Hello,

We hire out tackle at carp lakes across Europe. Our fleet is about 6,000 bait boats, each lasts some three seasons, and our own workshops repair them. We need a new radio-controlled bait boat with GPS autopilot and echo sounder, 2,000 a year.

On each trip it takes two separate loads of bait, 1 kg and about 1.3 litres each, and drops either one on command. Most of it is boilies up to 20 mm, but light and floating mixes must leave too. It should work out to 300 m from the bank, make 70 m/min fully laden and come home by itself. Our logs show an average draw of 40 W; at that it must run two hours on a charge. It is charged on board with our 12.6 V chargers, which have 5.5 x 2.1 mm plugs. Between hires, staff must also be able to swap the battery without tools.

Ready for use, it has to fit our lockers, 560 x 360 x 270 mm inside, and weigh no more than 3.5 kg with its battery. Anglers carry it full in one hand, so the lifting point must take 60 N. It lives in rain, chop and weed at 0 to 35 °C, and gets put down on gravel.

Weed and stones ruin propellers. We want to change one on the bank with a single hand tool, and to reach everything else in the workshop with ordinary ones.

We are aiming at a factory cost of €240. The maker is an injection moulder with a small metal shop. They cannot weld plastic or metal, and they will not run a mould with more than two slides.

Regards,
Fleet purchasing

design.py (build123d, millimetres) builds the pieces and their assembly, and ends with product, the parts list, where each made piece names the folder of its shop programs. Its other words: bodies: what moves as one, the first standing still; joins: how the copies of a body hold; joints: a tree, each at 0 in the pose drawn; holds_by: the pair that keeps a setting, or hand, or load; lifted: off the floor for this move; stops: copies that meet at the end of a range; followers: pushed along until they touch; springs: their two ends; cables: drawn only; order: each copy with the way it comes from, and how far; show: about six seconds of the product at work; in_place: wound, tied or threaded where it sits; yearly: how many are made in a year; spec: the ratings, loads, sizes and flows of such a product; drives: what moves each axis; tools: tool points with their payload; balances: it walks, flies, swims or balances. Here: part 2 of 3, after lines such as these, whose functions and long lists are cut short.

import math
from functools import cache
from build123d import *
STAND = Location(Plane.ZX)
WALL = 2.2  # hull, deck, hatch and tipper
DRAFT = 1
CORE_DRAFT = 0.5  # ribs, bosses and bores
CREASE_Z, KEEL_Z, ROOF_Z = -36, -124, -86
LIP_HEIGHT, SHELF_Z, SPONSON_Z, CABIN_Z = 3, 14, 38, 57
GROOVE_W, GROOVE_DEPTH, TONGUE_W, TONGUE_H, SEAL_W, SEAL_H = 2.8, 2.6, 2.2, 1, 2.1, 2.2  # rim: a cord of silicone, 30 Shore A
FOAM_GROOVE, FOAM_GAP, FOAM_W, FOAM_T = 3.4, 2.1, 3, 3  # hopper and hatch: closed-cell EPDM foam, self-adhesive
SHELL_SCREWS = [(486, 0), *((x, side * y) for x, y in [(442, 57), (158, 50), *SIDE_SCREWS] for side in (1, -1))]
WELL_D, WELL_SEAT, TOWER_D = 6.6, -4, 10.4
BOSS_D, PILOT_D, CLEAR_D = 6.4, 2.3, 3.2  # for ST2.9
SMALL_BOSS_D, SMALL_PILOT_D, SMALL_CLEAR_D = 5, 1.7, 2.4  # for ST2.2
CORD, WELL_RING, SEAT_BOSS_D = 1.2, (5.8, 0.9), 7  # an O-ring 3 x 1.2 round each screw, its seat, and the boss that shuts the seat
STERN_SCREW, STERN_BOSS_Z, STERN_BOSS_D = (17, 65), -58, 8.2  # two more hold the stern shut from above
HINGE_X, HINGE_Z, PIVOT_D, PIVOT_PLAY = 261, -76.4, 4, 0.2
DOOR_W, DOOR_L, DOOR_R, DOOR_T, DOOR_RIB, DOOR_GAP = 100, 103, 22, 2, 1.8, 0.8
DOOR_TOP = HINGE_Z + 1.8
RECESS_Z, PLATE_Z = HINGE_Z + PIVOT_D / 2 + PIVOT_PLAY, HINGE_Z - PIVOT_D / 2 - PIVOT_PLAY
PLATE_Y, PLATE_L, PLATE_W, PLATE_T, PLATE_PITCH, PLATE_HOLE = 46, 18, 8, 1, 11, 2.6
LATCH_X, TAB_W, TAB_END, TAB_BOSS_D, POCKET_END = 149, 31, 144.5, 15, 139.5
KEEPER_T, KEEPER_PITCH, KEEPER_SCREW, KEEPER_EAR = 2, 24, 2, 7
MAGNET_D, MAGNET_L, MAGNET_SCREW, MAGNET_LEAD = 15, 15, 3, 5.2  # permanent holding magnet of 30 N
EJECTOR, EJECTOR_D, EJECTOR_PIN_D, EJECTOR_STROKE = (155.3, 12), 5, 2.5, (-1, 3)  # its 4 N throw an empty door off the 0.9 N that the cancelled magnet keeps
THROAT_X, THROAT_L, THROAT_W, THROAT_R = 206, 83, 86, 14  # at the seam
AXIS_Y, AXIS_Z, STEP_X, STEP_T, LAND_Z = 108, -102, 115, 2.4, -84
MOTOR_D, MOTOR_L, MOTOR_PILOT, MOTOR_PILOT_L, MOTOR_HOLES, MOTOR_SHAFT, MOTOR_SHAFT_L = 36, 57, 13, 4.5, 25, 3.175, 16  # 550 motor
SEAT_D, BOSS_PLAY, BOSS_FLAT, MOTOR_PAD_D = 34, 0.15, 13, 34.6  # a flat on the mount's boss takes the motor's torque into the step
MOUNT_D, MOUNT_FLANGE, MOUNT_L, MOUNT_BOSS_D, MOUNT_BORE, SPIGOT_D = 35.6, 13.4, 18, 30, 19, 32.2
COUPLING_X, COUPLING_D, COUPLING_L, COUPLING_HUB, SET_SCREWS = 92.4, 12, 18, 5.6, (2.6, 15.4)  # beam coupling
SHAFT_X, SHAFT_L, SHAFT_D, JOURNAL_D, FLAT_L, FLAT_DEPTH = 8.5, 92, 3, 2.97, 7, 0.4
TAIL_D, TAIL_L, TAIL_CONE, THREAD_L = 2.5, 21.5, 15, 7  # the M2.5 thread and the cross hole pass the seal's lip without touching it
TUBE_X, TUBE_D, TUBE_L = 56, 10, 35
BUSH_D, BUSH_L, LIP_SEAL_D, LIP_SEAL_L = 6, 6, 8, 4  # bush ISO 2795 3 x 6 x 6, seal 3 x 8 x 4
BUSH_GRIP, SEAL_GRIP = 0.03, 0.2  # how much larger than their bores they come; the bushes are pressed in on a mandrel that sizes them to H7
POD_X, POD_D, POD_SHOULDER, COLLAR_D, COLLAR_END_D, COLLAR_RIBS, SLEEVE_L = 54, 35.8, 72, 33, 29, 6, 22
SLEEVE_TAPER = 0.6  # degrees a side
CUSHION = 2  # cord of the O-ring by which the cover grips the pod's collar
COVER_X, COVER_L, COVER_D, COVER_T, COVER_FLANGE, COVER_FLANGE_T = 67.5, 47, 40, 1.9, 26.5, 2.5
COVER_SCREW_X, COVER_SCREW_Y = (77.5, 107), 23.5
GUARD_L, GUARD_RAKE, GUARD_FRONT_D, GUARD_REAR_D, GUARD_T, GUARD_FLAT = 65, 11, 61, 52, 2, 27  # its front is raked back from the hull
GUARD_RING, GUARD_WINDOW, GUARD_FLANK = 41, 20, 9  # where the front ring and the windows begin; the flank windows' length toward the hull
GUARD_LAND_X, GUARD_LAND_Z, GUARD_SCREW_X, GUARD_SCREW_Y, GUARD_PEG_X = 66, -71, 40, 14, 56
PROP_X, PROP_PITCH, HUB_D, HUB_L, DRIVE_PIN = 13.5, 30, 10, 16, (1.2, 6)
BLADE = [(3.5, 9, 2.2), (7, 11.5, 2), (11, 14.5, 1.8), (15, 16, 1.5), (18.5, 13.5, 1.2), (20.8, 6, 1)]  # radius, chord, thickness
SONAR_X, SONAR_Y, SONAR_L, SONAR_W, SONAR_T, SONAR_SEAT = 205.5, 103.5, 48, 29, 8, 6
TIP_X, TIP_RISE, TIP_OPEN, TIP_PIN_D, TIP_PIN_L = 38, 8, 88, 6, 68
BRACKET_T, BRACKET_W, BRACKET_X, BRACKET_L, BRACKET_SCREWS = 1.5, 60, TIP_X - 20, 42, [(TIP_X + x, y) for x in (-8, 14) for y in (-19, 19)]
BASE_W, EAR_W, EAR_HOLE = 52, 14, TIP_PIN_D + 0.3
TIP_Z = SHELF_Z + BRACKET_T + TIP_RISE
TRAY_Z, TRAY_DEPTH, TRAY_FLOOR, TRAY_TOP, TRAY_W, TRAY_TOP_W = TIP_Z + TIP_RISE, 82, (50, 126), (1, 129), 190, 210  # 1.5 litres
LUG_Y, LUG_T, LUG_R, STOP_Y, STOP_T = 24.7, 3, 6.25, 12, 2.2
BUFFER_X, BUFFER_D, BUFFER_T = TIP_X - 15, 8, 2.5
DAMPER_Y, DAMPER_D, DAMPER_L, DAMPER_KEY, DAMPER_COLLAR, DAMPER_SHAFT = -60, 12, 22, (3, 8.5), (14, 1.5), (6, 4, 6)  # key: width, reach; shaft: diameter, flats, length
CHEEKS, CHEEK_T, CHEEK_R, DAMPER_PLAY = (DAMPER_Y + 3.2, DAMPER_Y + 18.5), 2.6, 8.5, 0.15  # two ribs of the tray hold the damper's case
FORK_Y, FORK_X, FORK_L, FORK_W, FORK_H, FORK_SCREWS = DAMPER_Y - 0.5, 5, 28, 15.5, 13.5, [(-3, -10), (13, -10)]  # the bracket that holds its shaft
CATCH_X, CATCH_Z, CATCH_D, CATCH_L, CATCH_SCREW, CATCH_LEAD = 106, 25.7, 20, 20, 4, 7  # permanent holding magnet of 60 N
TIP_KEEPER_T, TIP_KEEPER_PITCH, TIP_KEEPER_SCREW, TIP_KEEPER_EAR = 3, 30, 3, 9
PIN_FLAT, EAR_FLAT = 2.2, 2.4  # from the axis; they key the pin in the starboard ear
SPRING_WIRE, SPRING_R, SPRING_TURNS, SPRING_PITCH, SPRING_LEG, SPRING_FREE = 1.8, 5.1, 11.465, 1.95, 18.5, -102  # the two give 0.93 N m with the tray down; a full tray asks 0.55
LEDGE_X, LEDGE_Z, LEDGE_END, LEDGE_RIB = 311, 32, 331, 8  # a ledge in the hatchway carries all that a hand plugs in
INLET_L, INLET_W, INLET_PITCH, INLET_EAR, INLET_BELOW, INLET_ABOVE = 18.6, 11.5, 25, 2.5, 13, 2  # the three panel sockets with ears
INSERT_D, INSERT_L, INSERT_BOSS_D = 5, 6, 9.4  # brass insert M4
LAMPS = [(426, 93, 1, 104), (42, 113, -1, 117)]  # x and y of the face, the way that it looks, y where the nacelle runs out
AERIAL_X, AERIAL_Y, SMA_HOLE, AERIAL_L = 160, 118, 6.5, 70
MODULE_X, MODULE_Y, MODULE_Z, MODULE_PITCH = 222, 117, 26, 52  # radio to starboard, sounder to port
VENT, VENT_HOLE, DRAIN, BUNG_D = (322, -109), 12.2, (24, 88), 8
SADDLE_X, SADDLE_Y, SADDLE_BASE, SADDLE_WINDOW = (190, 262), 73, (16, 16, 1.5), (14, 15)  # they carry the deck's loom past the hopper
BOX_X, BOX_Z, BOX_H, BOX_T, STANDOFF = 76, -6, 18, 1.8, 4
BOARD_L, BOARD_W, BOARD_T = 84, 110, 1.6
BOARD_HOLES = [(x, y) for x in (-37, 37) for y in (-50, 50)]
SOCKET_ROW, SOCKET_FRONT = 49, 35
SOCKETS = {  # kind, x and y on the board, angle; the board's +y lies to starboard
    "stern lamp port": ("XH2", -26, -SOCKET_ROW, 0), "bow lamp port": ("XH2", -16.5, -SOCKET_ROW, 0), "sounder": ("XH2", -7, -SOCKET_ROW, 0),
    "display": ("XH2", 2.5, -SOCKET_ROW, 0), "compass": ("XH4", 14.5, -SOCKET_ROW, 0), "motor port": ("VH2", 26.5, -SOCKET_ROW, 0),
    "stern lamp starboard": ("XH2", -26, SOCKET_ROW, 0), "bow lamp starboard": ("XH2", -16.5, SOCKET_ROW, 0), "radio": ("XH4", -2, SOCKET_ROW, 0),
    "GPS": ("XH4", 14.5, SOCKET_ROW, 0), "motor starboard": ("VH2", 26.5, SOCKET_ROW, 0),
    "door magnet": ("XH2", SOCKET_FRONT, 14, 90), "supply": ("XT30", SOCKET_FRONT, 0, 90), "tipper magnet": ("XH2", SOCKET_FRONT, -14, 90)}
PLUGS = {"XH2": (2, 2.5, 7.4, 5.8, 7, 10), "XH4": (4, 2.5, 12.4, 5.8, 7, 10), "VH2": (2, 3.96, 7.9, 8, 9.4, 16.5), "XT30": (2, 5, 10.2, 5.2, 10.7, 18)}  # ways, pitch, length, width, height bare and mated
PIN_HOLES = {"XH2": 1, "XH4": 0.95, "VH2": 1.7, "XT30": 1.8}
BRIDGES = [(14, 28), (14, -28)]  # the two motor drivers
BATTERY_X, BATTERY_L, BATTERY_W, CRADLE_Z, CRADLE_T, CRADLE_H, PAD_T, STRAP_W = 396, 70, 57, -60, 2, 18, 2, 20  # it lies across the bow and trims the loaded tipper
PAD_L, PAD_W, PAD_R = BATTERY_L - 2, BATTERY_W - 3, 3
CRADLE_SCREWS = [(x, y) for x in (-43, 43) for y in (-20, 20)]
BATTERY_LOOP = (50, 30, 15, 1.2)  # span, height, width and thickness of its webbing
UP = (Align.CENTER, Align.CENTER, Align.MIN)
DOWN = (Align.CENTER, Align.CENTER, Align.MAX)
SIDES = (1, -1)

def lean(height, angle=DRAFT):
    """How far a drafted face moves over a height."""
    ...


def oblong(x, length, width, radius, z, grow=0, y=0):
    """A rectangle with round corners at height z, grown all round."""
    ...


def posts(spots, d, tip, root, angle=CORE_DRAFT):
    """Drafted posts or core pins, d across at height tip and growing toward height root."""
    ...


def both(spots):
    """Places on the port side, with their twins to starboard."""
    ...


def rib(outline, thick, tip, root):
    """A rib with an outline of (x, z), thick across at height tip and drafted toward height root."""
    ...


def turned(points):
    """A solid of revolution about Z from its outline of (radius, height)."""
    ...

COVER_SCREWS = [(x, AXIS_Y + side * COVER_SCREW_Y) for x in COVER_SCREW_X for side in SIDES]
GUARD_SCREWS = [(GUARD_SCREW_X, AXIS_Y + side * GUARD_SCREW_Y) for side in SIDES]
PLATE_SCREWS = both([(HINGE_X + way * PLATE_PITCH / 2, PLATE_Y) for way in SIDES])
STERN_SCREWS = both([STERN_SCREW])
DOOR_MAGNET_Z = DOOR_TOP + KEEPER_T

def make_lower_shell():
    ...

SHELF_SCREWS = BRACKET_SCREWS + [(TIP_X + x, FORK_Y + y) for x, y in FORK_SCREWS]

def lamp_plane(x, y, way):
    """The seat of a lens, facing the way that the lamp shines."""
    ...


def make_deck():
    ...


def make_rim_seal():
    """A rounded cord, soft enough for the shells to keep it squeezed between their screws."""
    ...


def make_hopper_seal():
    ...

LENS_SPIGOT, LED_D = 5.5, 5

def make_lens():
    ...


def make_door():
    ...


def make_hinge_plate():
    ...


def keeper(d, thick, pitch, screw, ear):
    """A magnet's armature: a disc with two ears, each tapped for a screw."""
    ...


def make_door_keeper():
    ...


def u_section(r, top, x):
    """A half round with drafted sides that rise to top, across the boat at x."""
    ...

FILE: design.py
def make_drive_cover():
    top, r = LAND_Z - AXIS_Z, COVER_D / 2
    run, lip = lean(top + r, CORE_DRAFT), POD_SHOULDER - COVER_X - CUSHION
    with BuildPart() as seat:
        extrude(u_section(r - COVER_T, top + 1, 0), COVER_L + 1)
        with BuildSketch(Plane.XZ):
            Polygon((-1, -r), (lip + 0.2, -r), (lip - 0.2, top + 2), (-1, top + 2), align=None)
        extrude(amount=r + 2, both=True, mode=Mode.SUBTRACT)
        extrude(u_section(COLLAR_D / 2 + 0.2, top + 1, -1), lip + 2)
    with BuildPart() as cover:
        extrude(u_section(r, top, 0), COVER_L)
        with BuildSketch(Plane.XZ):
            Polygon((run, -r - 1), (COVER_L - run, -r - 1), (COVER_L, top), (0, top), align=None)
        extrude(amount=r + 2, both=True, mode=Mode.INTERSECT)
        ends = [e for e in cover.edges() if e.center().Z < top - 1 and e.bounding_box().size.X < 1]
        fillet(ends, 0.6)
        extrude(oblong(sum(COVER_SCREW_X) / 2 - COVER_X, COVER_SCREW_X[1] - COVER_SCREW_X[0] + 10, 2 * COVER_FLANGE, 3, top), -COVER_FLANGE_T)
        add(seat.part, mode=Mode.SUBTRACT)
        with Locations(*both([(x - COVER_X, COVER_SCREW_Y) for x in COVER_SCREW_X])):
            Hole(SMALL_CLEAR_D / 2)
    return cover.part


PYLON_X, PYLON_HALF, GUARD_CEILING = 31, GUARD_SCREW_Y + 3.4, GUARD_LAND_Z - AXIS_Z - WALL


def guard_body(wall=0, past=0):
    """The guard's two rings, the cone between them and the pylon; with wall, its bore, which runs past its front."""
    rear, front, top = GUARD_REAR_D / 2 - wall, GUARD_FRONT_D / 2 - wall, GUARD_CEILING if wall else GUARD_LAND_Z - AXIS_Z
    half, end = PYLON_HALF + GUARD_T - wall, GUARD_L + past
    with BuildPart() as body:
        with BuildSketch():
            Polygon((0, 0), (0, rear - 0.4), (GUARD_WINDOW - 1, rear), (GUARD_RING, front - 0.7), (GUARD_L, front), *([(end, front + lean(past))] if past else []), (end, 0), align=None)
        revolve(axis=Axis.X)
        with BuildSketch(Plane.XZ):
            Polygon((0, -rear + 0.1), (0, -40), (end, -40), (end, wall - GUARD_FLAT - (GUARD_FLAT - GUARD_REAR_D / 2 + 0.1) * past / GUARD_L), align=None)
        extrude(amount=30, both=True, mode=Mode.SUBTRACT)
        start = PYLON_X + wall
        if wall:
            for x, grow in ((start, -lean(GUARD_L - start, CORE_DRAFT)), (end, lean(past, CORE_DRAFT))):
                with BuildSketch(Plane.YZ.offset(x)):
                    Polygon((-half - grow, 10), (half + grow, 10), (half + grow, top), (-half - grow, top), align=None)
            loft(ruled=True)
        else:
            extrude(oblong((start + GUARD_L + 2) / 2, GUARD_L + 2 - start, 2 * half, 1.5, top), 10 - top, taper=-DRAFT)
    return body.part


def guard_front(r, end):
    """What lies ahead of the guard's raked front, within r of the shaft and as far as x = end."""
    rake = lambda z: GUARD_L + (z - GUARD_LAND_Z + AXIS_Z) * math.tan(math.radians(GUARD_RAKE)) - 1
    with BuildPart() as ahead:
        with BuildSketch(Plane.XZ):
            Polygon((rake(-r), -r), (end, -r), (end, r), (rake(r), r), align=None)
        extrude(amount=r, both=True)
    return ahead.part


def make_guard():
    with BuildPart() as guard:
        add(guard_body())
        add(guard_front(GUARD_FRONT_D, 2 * GUARD_L), mode=Mode.SUBTRACT)
        add(posts([(GUARD_PEG_X, 0)], PILOT_D - 0.2, GUARD_CEILING + WALL + 2.5, GUARD_CEILING + 1, 0))
        add([guard_body(GUARD_T, 1), guard_windows(), *posts(both([(GUARD_SCREW_X, GUARD_SCREW_Y)]), CLEAR_D, GUARD_CEILING, GUARD_CEILING + 4, 0)], mode=Mode.SUBTRACT)
    return guard.part


def guard_windows():
    """Three slots on the keel side, a wide window in each flank and a notch in the aft edge."""
    with BuildPart() as windows:
        with BuildSketch(Plane.XY.offset(-12)):
            with Locations((GUARD_WINDOW + 1, 0)):
                RectangleRounded(15, 11.5, 0.8, align=(Align.MIN, Align.CENTER))
            with Locations(*both([(GUARD_WINDOW + 1, GUARD_SCREW_Y)])):
                RectangleRounded(26, 7, 0.8, align=(Align.MIN, Align.CENTER))
            Rectangle(3, 6)
        extrude(amount=-22, taper=-DRAFT)
        for side in SIDES:
            flank = lambda z, length: oblong(GUARD_WINDOW + 0.7 + length / 2, length, 14, 0.8, z, lean(z), side * 28.8)
            loft([flank(-20, GUARD_RING - GUARD_WINDOW), flank(0, GUARD_FLANK), flank(22, GUARD_FLANK)], ruled=True)
    return windows.part


POD_L = STEP_X - MOUNT_FLANGE - POD_X


TUBE_END_D, TUBE_GLUE = TUBE_D - 2 * lean(SLEEVE_L, SLEEVE_TAPER), 0.03  # the tube is turned to its sleeve's taper, which centres it along its length


def make_pod():
    shoulder, r, bore, sleeve = POD_SHOULDER - POD_X, POD_D / 2, SPIGOT_D / 2 + 0.1, TUBE_D / 2 + TUBE_GLUE
    floor, top = TUBE_X - POD_X, LAND_Z - AXIS_Z - 0.1
    grip = rib([(COLLAR_END_D / 2 - 1, 1.6), (COLLAR_END_D / 2 + 1, 2), (COLLAR_D / 2 - 0.2, shoulder - 2.8), (COLLAR_D / 2 - 1, shoulder - 2.8)], 1.1, 1, shoulder)
    gusset = rib([(sleeve + 1, floor - 1), (COLLAR_END_D / 2 - 1.5, floor - 1), (COLLAR_D / 2 - 1.6, shoulder - 3), (sleeve + 1, floor + SLEEVE_L - 2)], 1, floor + SLEEVE_L, 0)
    key = rib([(14.2, POD_L - 14), (top - 0.1, POD_L - 6), (top, POD_L), (14.2, POD_L)], 1.1, POD_L - 15, POD_L + 1)  # two keys under the hull's land keep it from turning
    with BuildPart() as pod:
        with BuildSketch(Plane.XZ) as section:
            Polygon((LIP_SEAL_D / 2 + 0.2, 0), (COLLAR_END_D / 2 - 0.5, 0), (COLLAR_D / 2 - 0.05, shoulder - 2.6), (COLLAR_D / 2, shoulder), (r - lean(POD_L - shoulder, CORE_DRAFT), shoulder), (r, POD_L),
                    (bore + 0.5, POD_L), (bore, POD_L - 1), (bore - lean(POD_L - shoulder, CORE_DRAFT), shoulder + 2), (COLLAR_D / 2 - 2, shoulder - 2.4), (COLLAR_END_D / 2 - 2, floor),
                    (sleeve + 2.1, floor), (sleeve + 1.8, floor + SLEEVE_L), (sleeve + 0.6, floor + SLEEVE_L), (sleeve - lean(0.5, SLEEVE_TAPER), floor + SLEEVE_L - 0.5), (TUBE_END_D / 2 + TUBE_GLUE, floor), (LIP_SEAL_D / 2 + 0.2, floor), align=None)
            fillet(section.vertices().group_by(Axis.Y)[0].sort_by(Axis.X)[-1], 2)
        revolve(axis=Axis.Z)
        with PolarLocations(0, COLLAR_RIBS, 15):
            add(grip)
        with PolarLocations(0, COLLAR_RIBS // 2, 75):
            add(gusset)
        with GridLocations(18, 1, 2, 1):
            add(key, rotation=(0, 0, 90))
    return pod.part


MOUNT_RING = (30, 1.5, MOUNT_FLANGE + 1.2, 2)  # O-ring
FACE_RING, FACE_GAP = (31, 1.5), 1.15  # a second one against the hull, and the room that it is squeezed into
FIN_START, FIN_GAP, FIN_PITCH, FIN_GAPS = 2.9, 2, 3.4, 3
PILOT_FIT = 0.03


def make_motor_mount():  # the hull's step begins at z = 0
    """Its boss bears on the motor's face through the step, so the screws clamp metal only. Its fins lie in the water under the cover and take the motor's heat."""
    bore, cord, start, width = MOUNT_RING
    r, flange, boss, shoulder, pilot, hollow = SPIGOT_D / 2, MOUNT_D / 2, MOUNT_BOSS_D / 2, FACE_RING[0] / 2, (MOTOR_PILOT + PILOT_FIT) / 2, MOUNT_BORE / 2
    with BuildPart() as mount:
        add(turned([(pilot + 0.3, STEP_T), (boss - 0.3, STEP_T), (boss, STEP_T - 0.3), (boss, 0), (shoulder, 0), (shoulder, -FACE_GAP), (flange, -FACE_GAP), (flange, -MOUNT_FLANGE),
                    (r, -MOUNT_FLANGE), (r, -start), (bore / 2, -start), (bore / 2, -start - width), (r, -start - width), (r, 0.5 - MOUNT_L), (r - 0.3, -MOUNT_L),
                    (hollow, -MOUNT_L), (hollow, STEP_T - MOTOR_PILOT_L), (pilot, STEP_T - MOTOR_PILOT_L), (pilot, STEP_T - 0.3)]))
        add([ring(MOUNT_BOSS_D, MOUNT_D + 1, FIN_GAP, -FIN_START - FIN_GAP - k * FIN_PITCH) for k in range(FIN_GAPS)], mode=Mode.SUBTRACT)
        with Locations((0, -BOSS_FLAT, 0)):
            Box(MOUNT_BOSS_D, MOUNT_BOSS_D, STEP_T, align=(Align.CENTER, Align.MAX, Align.MIN), mode=Mode.SUBTRACT)
        with GridLocations(MOTOR_HOLES, 1, 2, 1):
            Hole(CLEAR_D / 2)
    return mount.part


PIN_AT = PROP_X + HUB_L - 1 - SHAFT_X  # the drive pin, from the shaft's aft end
JOURNAL_AT = TAIL_L + (JOURNAL_D - TAIL_D) / 2 / math.tan(math.radians(TAIL_CONE))


def make_shaft():
    r, tail = JOURNAL_D / 2, TAIL_D / 2
    with BuildPart() as shaft:
        add(turned([(0, 0), (tail - 0.35, 0), (tail, 0.35), (tail, TAIL_L), (r, JOURNAL_AT), (r, SHAFT_L - 0.3), (r - 0.3, SHAFT_L), (0, SHAFT_L)]))  # M2.5 end
        with Locations((0, FLAT_DEPTH - SHAFT_D / 2, SHAFT_L - FLAT_L)):
            Box(4, 2, FLAT_L, align=(Align.CENTER, Align.MAX, Align.MIN), mode=Mode.SUBTRACT)
        with Locations(Plane.XZ.shift_origin((0, 0, PIN_AT))):
            Cylinder(DRIVE_PIN[0] / 2, 4, mode=Mode.SUBTRACT)
    return shaft.part


def make_stern_tube():
    r, end, bush, seal = TUBE_D / 2, TUBE_END_D / 2, BUSH_D / 2, LIP_SEAL_D / 2
    with BuildPart() as tube:
        add(turned([(seal + 0.3, 0), (end - 0.2, 0), (end, 0.2), (r, SLEEVE_L), (r, TUBE_L - 0.3), (r - 0.3, TUBE_L), (bush + 0.3, TUBE_L), (bush, TUBE_L - 0.3), (bush, LIP_SEAL_L), (seal, LIP_SEAL_L), (seal, 0.3)]))
    return tube.part


def blade_line(r, chord, hand):
    """Half a blade's chord at a radius, across the shaft and along it, and the cosine of its pitch angle."""
    angle = math.atan(PROP_PITCH / (2 * math.pi * r))
    return chord / 2 * math.cos(angle), hand * chord / 2 * math.sin(angle), math.cos(angle)


def propeller(hand):
    """Three blades on a hub."""
    with BuildPart() as blade:
        for r, chord, thick in BLADE:
            u, v, cosine = blade_line(r, chord, hand)
            edge, belly = 0.35 / cosine, thick / 2 / cosine
            with BuildSketch(Plane.YZ.offset(r)):
                with BuildLine():
                    Spline((-u, edge - v), (0, belly), (u, v + edge))
                    Line((u, v + edge), (u, v - edge))
                    Spline((u, v - edge), (0, -belly), (-u, -v - edge))
                    Line((-u, -v - edge), (-u, edge - v))
                make_face()
        loft()
    r, end, bore = HUB_D / 2, HUB_L / 2, TAIL_D / 2 + 0.03
    with BuildPart() as screw:
        add(turned([(bore, -end), (r - 1.2, -end), (r - 0.1, 3 - end), (r, 0), (r - 0.15, end - 0.8), (r - 0.7, end), (bore, end)]))
        with PolarLocations(0, 3):
            add(blade.part)
        with BuildSketch(Plane.XY.offset(end - 1 - DRIVE_PIN[0] / 2)):
            Rectangle(DRIVE_PIN[0] + 0.1, DRIVE_PIN[1] + 0.3)
        extrude(amount=3, mode=Mode.SUBTRACT)
    return screw.part


def make_right_propeller():
    return propeller(1)


def make_left_propeller():
    with BuildPart() as screw:
        add(propeller(1))
        mirror(about=Plane.XZ, mode=Mode.REPLACE)
    return screw.part


# ---------------------------------------------------------------- tipper, about its pin

TRAY_SLOPE = (TRAY_FLOOR[0] - TRAY_TOP[0]) / TRAY_DEPTH  # of its aft wall, which the bait leaves by


def tray_body(wall=0):
    """The tray as a solid, or with wall the room in it."""
    with BuildPart() as body:
        for (aft, front), width, z, lift in ((TRAY_FLOOR, TRAY_W, 0, wall), (TRAY_TOP, TRAY_TOP_W, TRAY_DEPTH, wall / 2)):
            aft, front = aft + wall * math.hypot(1, TRAY_SLOPE) - TRAY_SLOPE * lift, front - wall
            with BuildSketch(Plane.XY.offset(TIP_RISE + z + lift)):
                with Locations(((aft + front) / 2 - TIP_X, 0)):
                    RectangleRounded(front - aft, width - 2 * wall, 14 - wall)
        loft(ruled=True)
        fillet(body.edges().group_by(Axis.Z)[0], 6 - wall)
    return body.part


def tipper_pin_hole(length=LUG_Y + LUG_T + 1):
    with BuildPart() as hole:
        with BuildSketch(Plane.XZ):
            Circle(TIP_PIN_D / 2 + 0.1)
        extrude(amount=length, both=True)
    return hole.part


def damper_section(play=0):
    """The damper's case with its key, which points to -y."""
    width, reach = DAMPER_KEY
    with BuildSketch() as section:
        Circle(DAMPER_D / 2 + play)
        Rectangle(width + play, reach + play, align=(Align.CENTER, Align.MAX))
    return section.sketch


def damper_seat(end=DAMPER_Y):
    """The keyed hole through both cheeks, from starboard."""
    start = CHEEKS[1] + CHEEK_T
    with BuildPart() as seat:
        extrude(Plane((0, start, 0), (1, 0, 0), (0, 1, 0)) * damper_section(DAMPER_PLAY), end - start)
    return seat.part


def drafted_slab(thick):
    """A rib's two flanks, which close toward its tip under the pin."""
    tip, root = -CHEEK_R - 1, 50
    foot = thick / 2 + lean(root - tip, CORE_DRAFT)
    with BuildPart() as slab:
        with BuildSketch(Plane.YZ):
            Polygon((-thick / 2, tip), (thick / 2, tip), (foot, root), (-foot, root), align=None)
        extrude(amount=30, both=True)
    return slab.part


FLOOR_ROOT = (TRAY_FLOOR[0] - TIP_X + 6, TIP_RISE + 1)  # where the ribs end in the floor


def wall_root(x):
    """The height at which a rib's edge at x has run into the aft wall."""
    return TIP_RISE + (TRAY_FLOOR[0] - TIP_X - x) / TRAY_SLOPE + 2


def tray_lug(r, thick):
    """A rib under the tray that runs round the pin at a radius."""
    nose = (r * math.sqrt(0.5), -r * math.sqrt(0.5))
    with BuildPart() as lug:
        with BuildSketch(Plane.XZ):
            with BuildLine():
                Polyline(nose, FLOOR_ROOT, (-r - 0.8, wall_root(-r - 0.8)), (-r, 0))
                ThreePointArc((-r, 0), (0, -r), nose)
            make_face()
        extrude(amount=thick, both=True)
        add(drafted_slab(thick), mode=Mode.INTERSECT)
    return lug.part


def make_tipper():
    heel, drop = math.radians(90 - TIP_OPEN), TIP_RISE - BUFFER_T  # two stop ribs lie on the buffers when the tray is up
    on_heel = lambda up: (-drop * math.cos(heel) - up * math.sin(heel), -drop * math.sin(heel) + up * math.cos(heel))
    with BuildPart() as stop:
        with BuildSketch(Plane.XZ):
            Polygon(on_heel(7.5), FLOOR_ROOT, on_heel(wall_root(-drop - 1.5)), align=None)
        extrude(amount=LUG_T, both=True)
        add(drafted_slab(STOP_T), mode=Mode.INTERSECT)
    lug, cheek, keeper_screws = tray_lug(LUG_R, LUG_T), tray_lug(CHEEK_R, CHEEK_T), both([(CATCH_X - TIP_X, TIP_KEEPER_PITCH / 2)])
    with BuildPart() as tray:
        add(tray_body())
        add([Pos(0, side * (LUG_Y + LUG_T / 2)) * lug for side in SIDES] + [Pos(0, y) * cheek for y in CHEEKS] + [Pos(0, side * STOP_Y) * stop.part for side in SIDES]
            + posts(keeper_screws, BOSS_D + 0.6, CATCH_Z + TIP_KEEPER_T - TIP_Z, TIP_RISE + 1))
        add([tray_body(WALL), tipper_pin_hole(), damper_seat(), *posts(keeper_screws, CLEAR_D, 0, TIP_RISE + WALL + 1, 0)], mode=Mode.SUBTRACT)
    return tray.part


def make_tipper_keeper():
    return keeper(CATCH_D, TIP_KEEPER_T, TIP_KEEPER_PITCH, TIP_KEEPER_SCREW, TIP_KEEPER_EAR)


def make_tipper_bracket():  # its underside lies on z = 0, the pin over the origin
    t, half, pin = BRACKET_T, BRACKET_W / 2, BRACKET_T + TIP_RISE
    with BuildPart() as bracket:
        with BuildSketch(Plane.YZ) as section:
            Polygon((-half, pin + EAR_W), (-half, 0), (half, 0), (half, pin + EAR_W), (half - t, pin + EAR_W), (half - t, t), (t - half, t), (t - half, pin + EAR_W), align=None)
            fillet([v for v in section.vertices() if v.Y < 0.1], 2 * t)
            fillet([v for v in section.vertices() if abs(v.Y - t) < 0.01 and abs(abs(v.X) - half + t) < 0.01], t)
        extrude(amount=EAR_W / 2, both=True)
        with BuildSketch(Plane.XZ):
            SlotCenterToCenter(2 * pin, EAR_W, rotation=90)
            with Locations((0, pin)):
                Circle(EAR_HOLE / 2, mode=Mode.SUBTRACT)
        extrude(amount=half + 1, both=True, mode=Mode.INTERSECT)
        with Locations((EAR_FLAT, -half, pin)):
            Box(2, t, TIP_PIN_D, align=(Align.MIN, Align.MIN, Align.CENTER))
        extrude(oblong(BRACKET_X + BRACKET_L / 2 - TIP_X, BRACKET_L, BASE_W, 3, 0), t)
        with Locations(*((x - TIP_X, y) for x, y in BRACKET_SCREWS)):
            Hole(CLEAR_D / 2)
    return bracket.part


FORK_SLOT, FORK_ROOT, FORK_LEAD = DAMPER_SHAFT[1] + 0.2, BRACKET_T + TIP_RISE - DAMPER_SHAFT[0] / 2 - 0.4, 0.8


def fork_ear(top):
    """The outline of the damper bracket's ear, with its upper edge at y = top: the damper's shaft drops into its slot."""
    with BuildSketch() as ear:
        with Locations((FORK_X, top)):
            Rectangle(FORK_L, 2 * FORK_H, align=(Align.CENTER, Align.MAX))
        fillet(ear.vertices().group_by(Axis.Y)[-1], 2)
        with Locations((0, top - FORK_H + FORK_ROOT)):
            RectangleRounded(FORK_SLOT, FORK_H, 0.8, align=(Align.CENTER, Align.MIN), mode=Mode.SUBTRACT)
        chamfer([v for v in ear.vertices() if abs(v.Y - top) < 0.01 and abs(v.X) < FORK_SLOT], FORK_LEAD)
    return ear.sketch


def make_damper_bracket():  # its underside lies on z = 0, the slot over the origin
    t = BRACKET_T
    with BuildPart() as bracket:
        with BuildSketch(Plane.YZ) as section:
            Polygon((-FORK_W, 0), (0, 0), (0, FORK_H), (-t, FORK_H), (-t, t), (-FORK_W, t), align=None)
            fillet([v for v in section.vertices() if abs(v.X) + abs(v.Y) < 0.01], 2 * t)
            fillet([v for v in section.vertices() if abs(v.X + t) + abs(v.Y - t) < 0.01], t)
        extrude(amount=FORK_L, both=True)
        extrude(Plane.XZ * fork_ear(FORK_H), FORK_W + 1, both=True, mode=Mode.INTERSECT)
        fillet(bracket.edges().filter_by(Axis.Z).group_by(Axis.Y)[0], 2)
        with Locations(*FORK_SCREWS):
            Hole(CLEAR_D / 2)
    return bracket.part


CLIP_GROOVE = (4, 0.75, BRACKET_W / 2 + 0.3)  # DIN 6799 4: diameter, width, and where it begins


PIN_FLAT_L = (TIP_PIN_L - BRACKET_W) / 2 + BRACKET_T + 0.5


def make_tipper_pin():
    r, end, (groove, width, start) = TIP_PIN_D / 2, TIP_PIN_L / 2, CLIP_GROOVE
    half = [(r, start), (groove / 2, start), (groove / 2, start + width), (r, start + width), (r, end - 0.5), (r - 0.5, end), (0, end)]
    with BuildPart() as pin:
        add(turned([(x, -z) for x, z in reversed(half)] + half))
        with Locations((PIN_FLAT, 0, -end)):
            Box(r, 2 * r, PIN_FLAT_L, align=(Align.MIN, Align.CENTER, Align.MIN), mode=Mode.SUBTRACT)
    return pin.part


def spring_path():
    """A leg, the coil in half turns, and the other leg."""
    halves = math.ceil(2 * SPRING_TURNS)
    turn = SPRING_TURNS / halves
    coil = [Pos(0, 0, k * turn * SPRING_PITCH) * Rot(0, 0, k * turn * 360) * Edge.make_helix(SPRING_PITCH, turn * SPRING_PITCH, SPRING_R) for k in range(halves)]
    first, last = (Vector(way.X, way.Y).normalized() * SPRING_LEG for way in (coil[0] % 0, coil[-1] % 1))
    return Wire([Edge.make_line(coil[0] @ 0 - first, coil[0] @ 0), *coil, Edge.make_line(coil[-1] @ 1, coil[-1] @ 1 + last)])


def make_tipper_spring():
    path = spring_path()
    with BuildPart() as spring:
        with BuildSketch(Plane(path @ 0, z_dir=path % 0)):
            Circle(SPRING_WIRE / 2)
        sweep(path=path, is_frenet=True, clean=False)
    return spring.part


# ---------------------------------------------------------------- inside the boat

BOX_PLAY, BOX_CORNER, PILLAR_D, LID_SKIRT = 0.8, 3, 9, 2.5


def box_outline(z, grow=0):
    return oblong(0, BOARD_L, BOARD_W, BOX_CORNER, z, BOX_PLAY + grow)


def make_control_box():
    with BuildPart() as box:
        extrude(box_outline(0, BOX_T), BOX_H, taper=-DRAFT)
        fillet(box.edges().group_by(Axis.Z)[0], 2)
        extrude(box_outline(BOX_T), BOX_H, taper=-DRAFT, mode=Mode.SUBTRACT)
        add(posts(BOARD_HOLES, 7, BOX_T + STANDOFF, 1))
        with Locations(*BOARD_HOLES):
            Hole(CLEAR_D / 2)
    return box.part


def make_control_lid():  # its underside lies on z = 0
    rim, board = BOX_T + lean(BOX_H) + 0.2, BOX_T + STANDOFF + BOARD_T - BOX_H
    with BuildPart() as lid:
        extrude(box_outline(-LID_SKIRT, rim + 1.5), LID_SKIRT + BOX_T, taper=DRAFT)
        extrude(box_outline(0, rim), -3, mode=Mode.SUBTRACT)
        add(posts(BOARD_HOLES, PILLAR_D, board, 1))
        add(posts(BOARD_HOLES, PILLAR_D - 3, board + 2, BOX_T + 1) + posts(BOARD_HOLES, CLEAR_D, board - 1, board + 3, 0), mode=Mode.SUBTRACT)
        with BuildSketch():
            with Locations(*both([(0, SOCKET_ROW - 0.5)])):
                RectangleRounded(62, 11, 1)
            with Locations((SOCKET_FRONT, 0)):
                RectangleRounded(10, 39, 1)
            with Locations(*BRIDGES):
                with GridLocations(5, 1, 4, 1):
                    SlotOverall(16, 2, rotation=90)
        extrude(amount=BOX_T, mode=Mode.SUBTRACT)
    return lid.part


def make_controller():
    with BuildPart() as board:
        with BuildSketch():
            RectangleRounded(BOARD_L, BOARD_W, BOX_CORNER)
            with Locations(*BOARD_HOLES):
                Circle(CLEAR_D / 2, mode=Mode.SUBTRACT)
            for kind, x, y, turn in SOCKETS.values():
                with Locations(Location((x, y), turn)):
                    with GridLocations(PLUGS[kind][1], 1, PLUGS[kind][0], 1):
                        Circle(PIN_HOLES[kind] / 2, mode=Mode.SUBTRACT)
        extrude(amount=BOARD_T)
    return board.part


def make_battery_tray():
    length, width, end = BATTERY_L + 1.4, BATTERY_W + 1.4, max(x for x, y in CRADLE_SCREWS) + 5
    with BuildPart() as tray:
        extrude(oblong(0, length, width, 2, 0, CRADLE_T + 0.2), CRADLE_H, taper=DRAFT)
        extrude(oblong(0, 2 * end, 52, 5, 0), CRADLE_T)
        extrude(oblong(0, length, width, 2, CRADLE_T), CRADLE_H, taper=-DRAFT, mode=Mode.SUBTRACT)
        with BuildSketch():
            with Locations(*both([(0, BATTERY_W / 2 + 5)])):
                Rectangle(STRAP_W + 2, 10)
        extrude(amount=CRADLE_H + 1, taper=-DRAFT, mode=Mode.SUBTRACT)
        with Locations(*CRADLE_SCREWS):
            Hole(CLEAR_D / 2)
    return tray.part


def make_battery_pad():
    with BuildPart() as pad:
        extrude(oblong(0, PAD_L, PAD_W, PAD_R, 0), PAD_T)
    return pad.part


# ---------------------------------------------------------------- bought parts

def pan_screw(d, length, head, high, point=0):
    """A pan head screw with a cross recess; a tapping screw has a point."""
    r, tip = d / 2, point or 0.12 * d
    with BuildPart() as screw:
        add(turned([(0, -length), (0.1 * d if point else r - tip, -length), (r, tip - length), (r, 0), (head / 2, 0), (head / 2, high), (0, high)]))
        fillet(screw.edges().group_by(Axis.Z)[-1], 0.45 * high)
        with BuildSketch(Plane.XY.offset(high)):
            Rectangle(0.55 * head, 0.14 * head)
            Rectangle(0.14 * head, 0.55 * head)
        extrude(amount=-0.6 * high, mode=Mode.SUBTRACT)
    return screw.part


def tapping_screw(d, length):
    return pan_screw(d, length, 1.9 * d, 0.83 * d, 0.8 * d)


def socket_screw(d, length, head, key):
    """A cap screw, or with no head a set screw."""
    r, top = d / 2, d if head else 0
    with BuildPart() as screw:
        add(turned([(0, -length), (r - 0.35, -length), (r, 0.35 - length), (r, 0), *([(head / 2, 0), (head / 2, d - 0.3), (head / 2 - 0.3, d)] if head else []), (0, top)]))
        with BuildSketch(Plane.XY.offset(top)):
            RegularPolygon(key / 2, 6, major_radius=False)
        extrude(amount=-0.45 * d, mode=Mode.SUBTRACT)
    return screw.part


def ring(bore, outside, height, z=0):
    with BuildPart() as part:
        with BuildSketch(Plane.XY.offset(z)):
            Circle(outside / 2)
            Circle(bore / 2, mode=Mode.SUBTRACT)
        extrude(amount=height)
    return part.part


def o_ring(bore, cord):
    with BuildPart() as part:
        Torus((bore + cord) / 2, cord / 2)
    return part.part


def nut(d, flats, height, collar=0):
    with BuildPart() as part:
        with BuildSketch():
            RegularPolygon(flats / 2, 6, major_radius=False)
        extrude(amount=height)
        if collar:
            add(turned([(0, height), (flats / 2 - 0.15, height), (flats / 2 - 0.55, height + collar), (0, height + collar)]))
        Hole(d / 2)
    return part.part


def make_clip():
    with BuildPart() as clip:
        with BuildSketch():
            Circle(4.5)
            Circle(CLIP_GROOVE[0] / 2, mode=Mode.SUBTRACT)
            Rectangle(8, 3.3, align=(Align.MIN, Align.CENTER), mode=Mode.SUBTRACT)
        extrude(amount=0.7)
    return clip.part


def make_drive_pin():  # coiled spring pin ISO 8750, as it sits in its hole
    r, length = DRIVE_PIN[0] / 2 + 0.005, DRIVE_PIN[1]
    return turned([(r - 0.3, 0), (r - 0.1, 0), (r, 0.3), (r, length - 0.3), (r - 0.1, length), (r - 0.3, length)])


def make_coupling():
    r, aft, front, relief, waist = COUPLING_D / 2, SHAFT_D / 2, MOTOR_SHAFT / 2, 2.3, COUPLING_L - COUPLING_HUB
    with BuildPart() as coupling:
        add(turned([(aft + 0.3, 0), (r - 0.4, 0), (r, 0.4), (r, COUPLING_L - 0.4), (r - 0.4, COUPLING_L), (front + 0.3, COUPLING_L), (front, COUPLING_L - 0.3),
                    (front, waist), (relief, waist), (relief, COUPLING_HUB), (aft, COUPLING_HUB), (aft, 0.3)]))
        with Locations(*(Rot(0, 0, 90 * k) * Pos(2.8, 0, COUPLING_L / 2 + k - 2.5) for k in range(6))):
            Box(COUPLING_D, COUPLING_D + 1, 0.4, mode=Mode.SUBTRACT)
        with Locations(*(Plane.XZ.shift_origin((0, 0, z)) for z in SET_SCREWS)):
            Cylinder(1.5, r, align=UP, mode=Mode.SUBTRACT)  # M3
    return coupling.part


def make_ejector():  # its mouth lies on z = 0; the spring is inside
    r, mouth_r = EJECTOR_D / 2, EJECTOR_PIN_D / 2 + 0.03
    return turned([(mouth_r, 0), (r, 0), (r, MAGNET_L - 0.4), (r - 0.4, MAGNET_L), (0, MAGNET_L), (0, MAGNET_L - 1), (r - 0.5, MAGNET_L - 1), (r - 0.5, 1), (mouth_r, 1)])


def make_ejector_pin():
    r, collar, (back, out) = EJECTOR_PIN_D / 2, EJECTOR_D / 2 - 0.53, EJECTOR_STROKE
    return turned([(0, -KEEPER_T), (r - 0.5, -KEEPER_T), (r, 0.5 - KEEPER_T), (r, 1 + out), (collar, 1 + out), (collar, 3 + out), (1, 3 + out), (1, MAGNET_L - 1 + back), (0, MAGNET_L - 1 + back)])


def make_damper():  # its shaft leaves at z = 0
    with BuildPart() as case:
        extrude(damper_section(), DAMPER_L)
        Cylinder(DAMPER_COLLAR[0] / 2, DAMPER_COLLAR[1], align=UP)
        Cylinder(DAMPER_SHAFT[0] / 2 + 0.02, DAMPER_L - 2, align=UP, mode=Mode.SUBTRACT)
    return case.part


def make_damper_shaft():
    d, flats, length = DAMPER_SHAFT
    with BuildPart() as shaft:
        add(turned([(0, -length), (d / 2 - 0.4, -length), (d / 2, 0.4 - length), (d / 2, DAMPER_L - 2.1), (0, DAMPER_L - 2.1)]))
        with Locations(*((side * (flats + d) / 2, 0, FORK_Y - DAMPER_Y + 0.1) for side in SIDES)):
            Box(d, d, length, align=DOWN, mode=Mode.SUBTRACT)
    return shaft.part


def make_buffer():  # it sticks on at z = 0
    r = BUFFER_D / 2
    return turned([(0, -BUFFER_T), (r - 0.65, -BUFFER_T), (r, 0), (0, 0)])


def make_bung():  # its flange lies on z = 0, with a knob to pull it by
    r = BUNG_D / 2
    return turned([(r - 1.6, -6), (r - 0.6, -6), (r, -4.5), (r, 0), (r + 1.5, 0), (r + 1.5, 1.2), (1.5, 1.5), (1.5, 3.5), (2.5, 4.2), (2.5, 5.5), (0, 5.5), (0, -0.5), (r - 1.6, -0.5)])


def make_vent():  # its sealing face lies on z = 0; the membrane is under its cap
    with BuildPart() as vent:
        add(turned([(3.5, -9), (5.5, -9), (6, -8.5), (6, 0), (8, 0), (8, 3.5), (6.5, 3.5), (6.5, 4.7), (8, 4.7), (8, 6), (6.5, 7), (0, 7), (0, 3), (3.5, 3)]))
    return vent.part

def make_saddle():  # it sticks on at z = 0
    (width, high), base = SADDLE_WINDOW, SADDLE_BASE[2]
    with BuildPart() as saddle:
        Box(*SADDLE_BASE, align=UP)
        Box(6, width + 2, base + high + 1, align=UP)
        with Locations((0, 0, base)):
            Box(7, width, high, align=UP, mode=Mode.SUBTRACT)
    return saddle.part


def make_lip_seal():  # its open side, at z = 0, faces the water; the lip is drawn into the shaft
    r, lip = (LIP_SEAL_D + SEAL_GRIP) / 2, JOURNAL_D / 2 - 0.15
    return turned([(r - 0.8, 0), (r, 0), (r, LIP_SEAL_L), (lip + 0.4, LIP_SEAL_L), (lip + 0.4, 2.4), (lip, 1.6), (lip, 0.8), (lip + 0.3, 0.4), (lip + 1, 0.4), (lip + 1, LIP_SEAL_L - 1), (r - 0.8, LIP_SEAL_L - 1)])


def make_thumb_screw():  # DIN 464 M4 x 8
    with BuildPart() as screw:
        add(turned([(0, -8), (1.6, -8), (2, -7.6), (2, 0), (4, 0), (4, 6), (7.5, 6), (8, 6.5), (8, 9), (7.5, 9.5), (0, 9.5)]))
        with PolarLocations(8.2, 24):
            Cylinder(0.6, 10, align=UP, mode=Mode.SUBTRACT)
    return screw.part


MOTOR_X, MOTOR_TAGS = STEP_X + STEP_T, (9, 10, 5)  # its face; the solder tags across, up and how long


def make_motor():  # its face lies on z = 0
    r, bore = MOTOR_D / 2, MOTOR_SHAFT / 2 + 0.02
    with BuildPart() as motor:
        add(turned([(bore, -MOTOR_PILOT_L), (MOTOR_PILOT / 2 - 0.4, -MOTOR_PILOT_L), (MOTOR_PILOT / 2, 0.4 - MOTOR_PILOT_L), (MOTOR_PILOT / 2, 0), (r - 0.8, 0), (r, 0.8), (r, MOTOR_L - 1), (r - 1, MOTOR_L),
                    (5, MOTOR_L), (5, MOTOR_L + 3), (bore, MOTOR_L + 3), (bore, MOTOR_L - 5), (12, MOTOR_L - 5), (12, 8), (bore, 8)]))
        with Locations(*((side * MOTOR_TAGS[0], MOTOR_TAGS[1], MOTOR_L) for side in SIDES)):
            Box(0.5, 4, MOTOR_TAGS[2], align=UP)
        with GridLocations(MOTOR_HOLES, 1, 2, 1):
            Cylinder(1.5, 6, align=UP, mode=Mode.SUBTRACT)
    return motor.part


def make_rotor():
    r = MOTOR_SHAFT / 2 - 0.01
    with BuildPart() as rotor:
        add(turned([(0, -MOTOR_SHAFT_L), (r - 0.3, -MOTOR_SHAFT_L), (r, 0.3 - MOTOR_SHAFT_L), (r, 8.2), (3, 8.2), (3, 11), (11.5, 11), (11.5, 41), (5, 41), (5, MOTOR_L - 5.2), (r, MOTOR_L - 5.2), (r, MOTOR_L + 3), (0, MOTOR_L + 3)]))
        with Locations((0, FLAT_DEPTH - SHAFT_D / 2, -MOTOR_SHAFT_L)):
            Box(4, 2, 9, align=(Align.CENTER, Align.MAX, Align.MIN), mode=Mode.SUBTRACT)
    return rotor.part


def magnet(d, length, screw):
    """A holding magnet with a tapped hole in its back; its pole face lies on z = 0."""
    with BuildPart() as part:
        Cylinder(d / 2, length, align=UP)
        chamfer(part.edges().filter_by(GeomType.CIRCLE), 0.3)
        with Locations((0, 0, length)):
            Hole(screw / 2, length / 2 - 2)
    return part.part


def make_transducer():
    with BuildPart() as transducer:
        with BuildSketch():
            Ellipse(SONAR_L / 2, SONAR_W / 2)
        extrude(amount=-SONAR_T)
        fillet(transducer.edges().group_by(Axis.Z)[0], 1.5)
    return transducer.part


def make_battery():
    with BuildPart() as battery:
        Box(BATTERY_L, BATTERY_W, BATTERY_W, align=UP)
        fillet(battery.edges().filter_by(Axis.X), 9)
        span, high, width, thick = BATTERY_LOOP
        with BuildSketch(Plane.XZ.shift_origin((0, 0, BATTERY_W - 1))):
            Ellipse(span / 2, high)
            Ellipse(span / 2 - thick, high - thick, mode=Mode.SUBTRACT)
        extrude(amount=width / 2, both=True)
    return battery.part


def make_strap():  # round tray, pad and battery
    high = CRADLE_T + PAD_T + BATTERY_W
    with BuildPart() as strap:
        for grow, mode in ((1.5, Mode.ADD), (0, Mode.SUBTRACT)):
            with BuildSketch(Plane.YZ) as loop:
                with Locations((0, high / 2)):
                    Rectangle(BATTERY_W + 2 * grow, high + 2 * grow)
                fillet(loop.vertices().group_by(Axis.Y)[-1], 9 + grow)
                if grow:
                    fillet(loop.vertices().group_by(Axis.Y)[0], grow)
            extrude(amount=STRAP_W / 2, both=True, mode=mode)
    return strap.part


def module(length, width, below, above, pitch, hole, ear=1.6):
    """A cased unit with a screw ear at each end; the ears' upper faces lie on z = 0."""
    with BuildPart() as unit:
        extrude(oblong(0, length, width, 2, -below), below + above)
        with BuildSketch():
            SlotCenterToCenter(pitch, hole + 4.4)
        extrude(amount=-ear)
        with GridLocations(pitch, 1, 2, 1):
            Hole(hole / 2)
    return unit.part


def sensor(length, width, pitch, chip):
    """A small board with two screw holes, its chip or patch aerial on top and its plug below."""
    with BuildPart() as board:
        extrude(oblong(0, length, width, 2, 0), -1.6)
        Box(*chip, align=UP)
        with Locations((0, 0, -1.6)):
            Box(5, 9, 4, align=DOWN)
        with GridLocations(1, pitch, 1, 2):
            Hole(SMALL_CLEAR_D / 2)
    return board.part


PLUG_GRIP = 0.05  # plugs are so much larger than their sockets
XT60 = (15.6, 8.2, 21, 7)  # the plug's length, width and height with its sheath, and how far it goes in
HULL_PLUG = (13.8, 9.6, 20, 8)  # the same for the hull's loom: two rows of three at 4.2
JACK_TAIL, COAX_PLUG_L = 13, 15


def inlet():
    """A panel socket; its ears lie on z = -INLET_EAR."""
    return module(INLET_L, INLET_W, INLET_BELOW, INLET_ABOVE, INLET_PITCH, CLEAR_D, INLET_EAR)


def make_battery_socket():
    with BuildPart() as socket:
        add(inlet())
        extrude(xt60_outline(INLET_ABOVE, -PLUG_GRIP), -XT60[3], mode=Mode.SUBTRACT)
    return socket.part


def hull_plug_outline(z, grow=0):
    with BuildSketch(Plane.XY.offset(z)) as outline:
        Rectangle(HULL_PLUG[0] + grow, HULL_PLUG[1] + grow)
        chamfer(outline.vertices().group_by(Axis.Y)[0], 1)
    return outline.sketch


def make_hull_socket():
    with BuildPart() as socket:
        add(inlet())
        extrude(hull_plug_outline(INLET_ABOVE, -PLUG_GRIP), -HULL_PLUG[3], mode=Mode.SUBTRACT)
    return socket.part


def make_hull_plug():
    with BuildPart() as plug:
        extrude(hull_plug_outline(0), HULL_PLUG[2])
    return plug.part


def make_charge_socket():  # the panel's face lies on z = 0
    return turned([(0, -JACK_TAIL), (3.25, -JACK_TAIL), (3.25, -8), (4, -8), (4, 0), (5, 0), (5, 2), (2.85, 2), (2.85, -7), (1, -7), (1, 1), (0, 1)])


def make_coax_plug():
    return turned([(SMA_D / 2, 0), (4.5, 0), (4.5, 8), (2.6, 8), (2.2, COAX_PLUG_L), (0, COAX_PLUG_L), (0, 6), (SMA_D / 2, 6)])


def xt60_outline(z, grow=0):
    with BuildSketch(Plane.XY.offset(z)) as outline:
        Rectangle(XT60[0] + grow, XT60[1] + grow)
        chamfer(outline.vertices().group_by(Axis.X)[0], 2.5)
    return outline.sketch


def make_battery_plug():
    with BuildPart() as plug:
        extrude(xt60_outline(0), XT60[2])
    return plug.part


FUSE = (11, 3.8, 9, 4)  # mini blade fuse: length, width, height, and how far its body goes in


def make_fuse_holder():
    with BuildPart() as holder:
        add(inlet())
        with Locations((0, 0, INLET_ABOVE)):
            Box(FUSE[0] - PLUG_GRIP, FUSE[1] - PLUG_GRIP, FUSE[3], align=DOWN, mode=Mode.SUBTRACT)
    return holder.part


def block(length, width, height):
    with BuildPart() as part:
        Box(length, width, height, align=UP)
    return part.part


SWITCH_BODY, SWITCH_TAG = (28, 15, 18), (9, 7)


def make_switch():  # the panel's inner face lies on z = 0
    with BuildPart() as switch:
        Box(*SWITCH_BODY, align=DOWN)
        add(turned([(0, 0), (6, 0), (6, 10), (1.5, 10), (2.4, 24), (1.4, 26), (0, 26)]))
        with Locations(*((side * SWITCH_TAG[0], 0, -SWITCH_BODY[2]) for side in SIDES)):
            Box(0.8, 6.3, SWITCH_TAG[1], align=DOWN)
    return switch.part


def make_boot():
    with BuildPart() as boot:
        add(nut(12, 17, 5))
        add(turned([(6, 5), (8, 5), (7.6, 9), (4.2, 14), (3.8, 23), (2.4, 25.6), (0, 26), (0, 24.4), (1.8, 24.2), (2.8, 22), (2.8, 13), (6, 8.4)]))
    return boot.part


SMA_D, SMA_TAIL = 6.35, 10


def make_aerial_socket():  # the panel's inner face lies on z = 0
    with BuildPart() as socket:
        with BuildSketch():
            RegularPolygon(4.75, 6, major_radius=False)
        extrude(amount=-2)
        Cylinder(SMA_D / 2, 10, align=UP)
        Cylinder(1.8, SMA_TAIL, align=DOWN)
    return socket.part


def make_aerial():
    return turned([(SMA_D / 2, 0), (4.6, 0), (5, 0.6), (5, 22), (4.2, 26), (3.2, AERIAL_L - 2), (2, AERIAL_L), (0, AERIAL_L), (0, 6), (SMA_D / 2, 6)])


def make_led():
    with BuildPart() as led:
        add(turned([(0, 0), (2.9, 0), (2.9, 1), (LED_D / 2, 1), (LED_D / 2, 8.6), (0, 8.6)]))
        fillet(led.edges().group_by(Axis.Z)[-1], LED_D / 2 - 0.05)
        with GridLocations(2.5, 1, 2, 1):
            Box(0.5, 0.5, 4, align=DOWN)
    return led.part


def socket(kind):
    """A shrouded, keyed socket that stands on the controller."""
    length, width, high = PLUGS[kind][2:5]
    with BuildPart() as part:
        Box(length, width, high, align=UP)
        add(Pos(0, 0, 2) * plug(kind, -PLUG_GRIP), mode=Mode.SUBTRACT)
    return part.part


def plug(kind, grow=0):
    length, width, bare, mated = PLUGS[kind][2:]
    with BuildPart() as part:
        Box(length - 1.6 + grow, width - 1.6 + grow, mated - 2, align=UP)
        Box(1.2, width / 2, mated - 2, align=(Align.CENTER, Align.MAX, Align.MIN))
        with Locations((0, 0, bare - 2)):
            Box(length, width - 1.6, mated - bare, align=UP)
    return part.part


BRIDGE = (16, 17.2, 2.3)  # MultiPowerSO-30


def make_heat_sink():
    with BuildPart() as sink:
        Box(14, 14, 6, align=UP)
        with Locations((0, 0, 1.5)):
            with GridLocations(2.6, 1, 5, 1):
                Box(1.6, 15, 6, align=UP, mode=Mode.SUBTRACT)
    return sink.part


# ---------------------------------------------------------------- places

def upright(x, y, z, turn=0):
    return STAND * Pos(x, y, z) * Rot(0, 0, turn)


def inverted(x, y, z):
    return STAND * Pos(x, y, z) * Rot(180, 0, 0)


def in_line(x, across=0, up=0, aft=False):
    """Places on both shaft lines, port first, with z forward or aft."""
    way = -1 if aft else 1
    return [STAND * Location(Plane((x, side * AXIS_Y + across, AXIS_Z + up), (0, way, 0), (way, 0, 0))) for side in SIDES]


def on_pin(y, way=1):
    """A place on the tipper's pin, with z to port or to starboard."""
    return STAND * Location(Plane((TIP_X, y, TIP_Z), (1, 0, 0), (0, way, 0)))


def in_box(x, y, height, turn=0):
    """A place in the control box, at a height over its outer floor."""
    return inverted(BOX_X, 0, BOX_Z) * Pos(x, y, height) * Rot(0, 0, turn)


def world(x, y, z):
    """A point or a direction of the boat in the frame that it stands in."""
    return [round(y, 3), round(z, 3), round(x, 3)]


BOARD_TOP, UNDER_SPONSON, UNDER_CABIN, UNDER_LEDGE = BOX_T + STANDOFF + BOARD_T, SPONSON_Z - WALL, CABIN_Z - WALL, LEDGE_Z - WALL
BATTERY_Z, INLET_Z, INLET_TOP = CRADLE_Z + CRADLE_T + PAD_T, LEDGE_Z + INLET_EAR, LEDGE_Z + INLET_EAR + INLET_ABOVE
LAMP_PLACES = [STAND * Location(lamp_plane(x, side * y, way)) for x, y, way, run_out in LAMPS for side in SIDES]
SPRING_SPLAY = (0.5 - SPRING_TURNS % 1) * 180  # each leg stands so many degrees off the tray's floor
SPRING_PLACES = [on_pin(side * LUG_Y / 2 - SPRING_PITCH * SPRING_TURNS / 2) * Rot(0, 0, 90 + SPRING_SPLAY) for side in SIDES]


def socket_places(kind, z=0):
    return [in_box(x, y, BOARD_TOP + z, turn) for name, x, y, turn in SOCKETS.values() if name == kind]


if __name__ == "__main__":
    small_screw, plate_screw, screw, shell_screw, box_screw = (tapping_screw(*size) for size in ((2.2, 9.5), (2.2, 6.5), (2.9, 9.5), (2.9, 13), (2.9, 19)))
    motor, rotor, mount, coupling, shaft = make_motor(), make_rotor(), make_motor_mount(), make_coupling(), make_shaft()
    pod, tube, cover, guard, drive_pin = make_pod(), make_stern_tube(), make_drive_cover(), make_guard(), make_drive_pin()
    motor_screw, set_screw, prop_nut = socket_screw(3, 25, 5.5, 2.5), socket_screw(3, 4, 0, 1.5), nut(TAIL_D, 5, 2, 0.75)
    bush, lip_seal, thrust_washer = ring(SHAFT_D, BUSH_D + BUSH_GRIP, BUSH_L), make_lip_seal(), ring(3.1, 8, 1)
    pod_ring, cushion, well_ring, handle_ring = o_ring(*MOUNT_RING[:2]), o_ring(COLLAR_D, CUSHION), o_ring(3, CORD), o_ring(5, CORD)
    plate, spring, clip, insert, washer = make_hinge_plate(), make_tipper_spring(), make_clip(), ring(4, INSERT_D, INSERT_L, -INSERT_L), ring(4.3, 9, 0.8)
    door_keeper_screw, tray_keeper_screw, handle_screw = pan_screw(KEEPER_SCREW, 4, 4, 1.6), pan_screw(TIP_KEEPER_SCREW, 8, 5.6, 2.4), tapping_screw(4.2, 16)
    lens, led, thumb_screw, aerial_socket, aerial_nut, aerial = make_lens(), make_led(), make_thumb_screw(), make_aerial_socket(), nut(SMA_D, 8, 2), make_aerial()
    wireless, bridge, heat_sink = module(44, 24, 6, 4, MODULE_PITCH, SMALL_CLEAR_D), block(*BRIDGE), make_heat_sink()
    sockets, plugs = {kind: socket(kind) for kind in PLUGS}, {kind: plug(kind) for kind in PLUGS}
    face_ring, buffer, bung, saddle = o_ring(*FACE_RING), make_buffer(), make_bung(), make_saddle()
    aerials = both([(AERIAL_X, AERIAL_Y)])

    assembly = Compound(children=[
        STAND * make_lower_shell(),  # Hull-1
        STAND * make_deck(),  # Deck-1
        upright(0, 0, -GROOVE_DEPTH) * make_rim_seal(),  # Rim seal-1
        upright(THROAT_X, 0, FOAM_GAP - FOAM_T) * make_hopper_seal(),  # Hopper seal-1
        *[upright(x, y, CORD / 2 - WELL_RING[1]) * well_ring for x, y in SHELL_SCREWS],  # Well ring
        *[inverted(x, y, WELL_SEAT) * shell_screw for x, y in SHELL_SCREWS],  # Shell screw
        *[upright(x, y, STERN_BOSS_Z + CORD / 2 - WELL_RING[1]) * well_ring for x, y in STERN_SCREWS],  # Stern ring
        *[upright(x, y, STERN_BOSS_Z - WELL_SEAT) * shell_screw for x, y in STERN_SCREWS],  # Stern screw
        *[upright(x, y, SHELF_Z) * bung for x, y in [*STERN_SCREWS, DRAIN]],  # Bung
        upright(*VENT, SPONSON_Z) * make_vent(),  # Vent-1
        inverted(*VENT, UNDER_SPONSON) * nut(12, 15, 5),  # Vent nut-1

        *[place * motor for place in in_line(MOTOR_X)],  # Motor
        *[place * rotor for place in in_line(MOTOR_X)],  # Rotor
        *[place * face_ring for place in in_line(STEP_X - FACE_GAP + FACE_RING[1] / 2)],  # Mount ring
        *[place * mount for place in in_line(STEP_X)],  # Motor mount
        *[place * motor_screw for side in SIDES for place in in_line(STEP_X - MOUNT_L, side * MOTOR_HOLES / 2, aft=True)],  # Motor screw
        *[place * pod_ring for place in in_line(STEP_X - MOUNT_RING[2] - MOUNT_RING[3] / 2)],  # Pod ring
        *[place * coupling for place in in_line(COUPLING_X)],  # Coupling
        *[inverted(COUPLING_X + z, side * AXIS_Y, AXIS_Z + FLAT_DEPTH - SHAFT_D / 2 - 4) * set_screw for z in SET_SCREWS for side in SIDES],  # Set screw
        *[place * shaft for place in in_line(SHAFT_X)],  # Shaft
        *[place * thrust_washer for place in in_line(TUBE_X + TUBE_L + 0.2)],  # Thrust washer
        *[place * pod for place in in_line(POD_X)],  # Pod
        *[place * cushion for place in in_line(POD_SHOULDER - CUSHION / 2)],  # Pod cushion
        *[place * tube for place in in_line(TUBE_X)],  # Stern tube
        *[place * bush for z in (LIP_SEAL_L + 1, TUBE_L - BUSH_L) for place in in_line(TUBE_X + z)],  # Bush
        *[place * lip_seal for place in in_line(TUBE_X)],  # Lip seal
        *[upright(COVER_X, side * AXIS_Y, AXIS_Z) * cover for side in SIDES],  # Drive cover
        *[inverted(x, y, LAND_Z - COVER_FLANGE_T) * small_screw for x, y in both(COVER_SCREWS)],  # Cover screw
        *[upright(0, side * AXIS_Y, AXIS_Z) * guard for side in SIDES],  # Guard
        *[inverted(x, y, GUARD_LAND_Z - WALL) * screw for x, y in both(GUARD_SCREWS)],  # Guard screw
        *[upright(SHAFT_X + PIN_AT, side * AXIS_Y, AXIS_Z - DRIVE_PIN[1] / 2) * drive_pin for side in SIDES],  # Drive pin
        in_line(PROP_X + HUB_L / 2)[0] * make_left_propeller(),  # Left propeller-1
        in_line(PROP_X + HUB_L / 2)[1] * make_right_propeller(),  # Right propeller-1
        *[place * prop_nut for place in in_line(PROP_X, aft=True)],  # Propeller nut
        upright(SONAR_X, SONAR_Y, KEEL_Z + SONAR_SEAT) * make_transducer(),  # Transducer-1

        upright(HINGE_X, 0, HINGE_Z) * make_door(),  # Door-1
        *[upright(HINGE_X, side * PLATE_Y, PLATE_Z - PLATE_T) * plate for side in SIDES],  # Hinge plate
        *[inverted(x, y, PLATE_Z - PLATE_T) * plate_screw for x, y in PLATE_SCREWS],  # Plate screw
        upright(LATCH_X, 0, DOOR_TOP) * make_door_keeper(),  # Door keeper-1
        *[inverted(x, y, DOOR_TOP - DOOR_T) * door_keeper_screw for x, y in both([(LATCH_X, KEEPER_PITCH / 2)])],  # Door keeper screw
        upright(LATCH_X, 0, DOOR_MAGNET_Z) * magnet(MAGNET_D, MAGNET_L, MAGNET_SCREW),  # Door magnet-1
        upright(LATCH_X, 0, DOOR_MAGNET_Z + MAGNET_L + WALL) * pan_screw(MAGNET_SCREW, 6, 5.6, 2.4),  # Door magnet screw-1
        upright(*EJECTOR, DOOR_MAGNET_Z) * make_ejector(),  # Ejector-1
        upright(*EJECTOR, DOOR_MAGNET_Z) * make_ejector_pin(),  # Ejector pin-1

        upright(TIP_X, 0, TIP_Z) * make_tipper(),  # Tipper-1
        upright(CATCH_X, 0, CATCH_Z) * make_tipper_keeper(),  # Tipper keeper-1
        *[upright(x, y, TRAY_Z + WALL) * tray_keeper_screw for x, y in both([(CATCH_X, TIP_KEEPER_PITCH / 2)])],  # Tipper keeper screw
        inverted(CATCH_X, 0, CATCH_Z) * magnet(CATCH_D, CATCH_L, CATCH_SCREW),  # Tipper magnet-1
        inverted(CATCH_X, 0, CATCH_Z - CATCH_L - WALL) * pan_screw(CATCH_SCREW, 8, 8, 3.1),  # Tipper magnet screw-1
        upright(TIP_X, 0, SHELF_Z) * make_tipper_bracket(),  # Tipper bracket-1
        upright(TIP_X, FORK_Y, SHELF_Z) * make_damper_bracket(),  # Damper bracket-1
        *[upright(x, y, SHELF_Z + BRACKET_T) * screw for x, y in SHELF_SCREWS],  # Bracket screw
        *[inverted(BUFFER_X, side * STOP_Y, SHELF_Z + BRACKET_T) * buffer for side in SIDES],  # Buffer
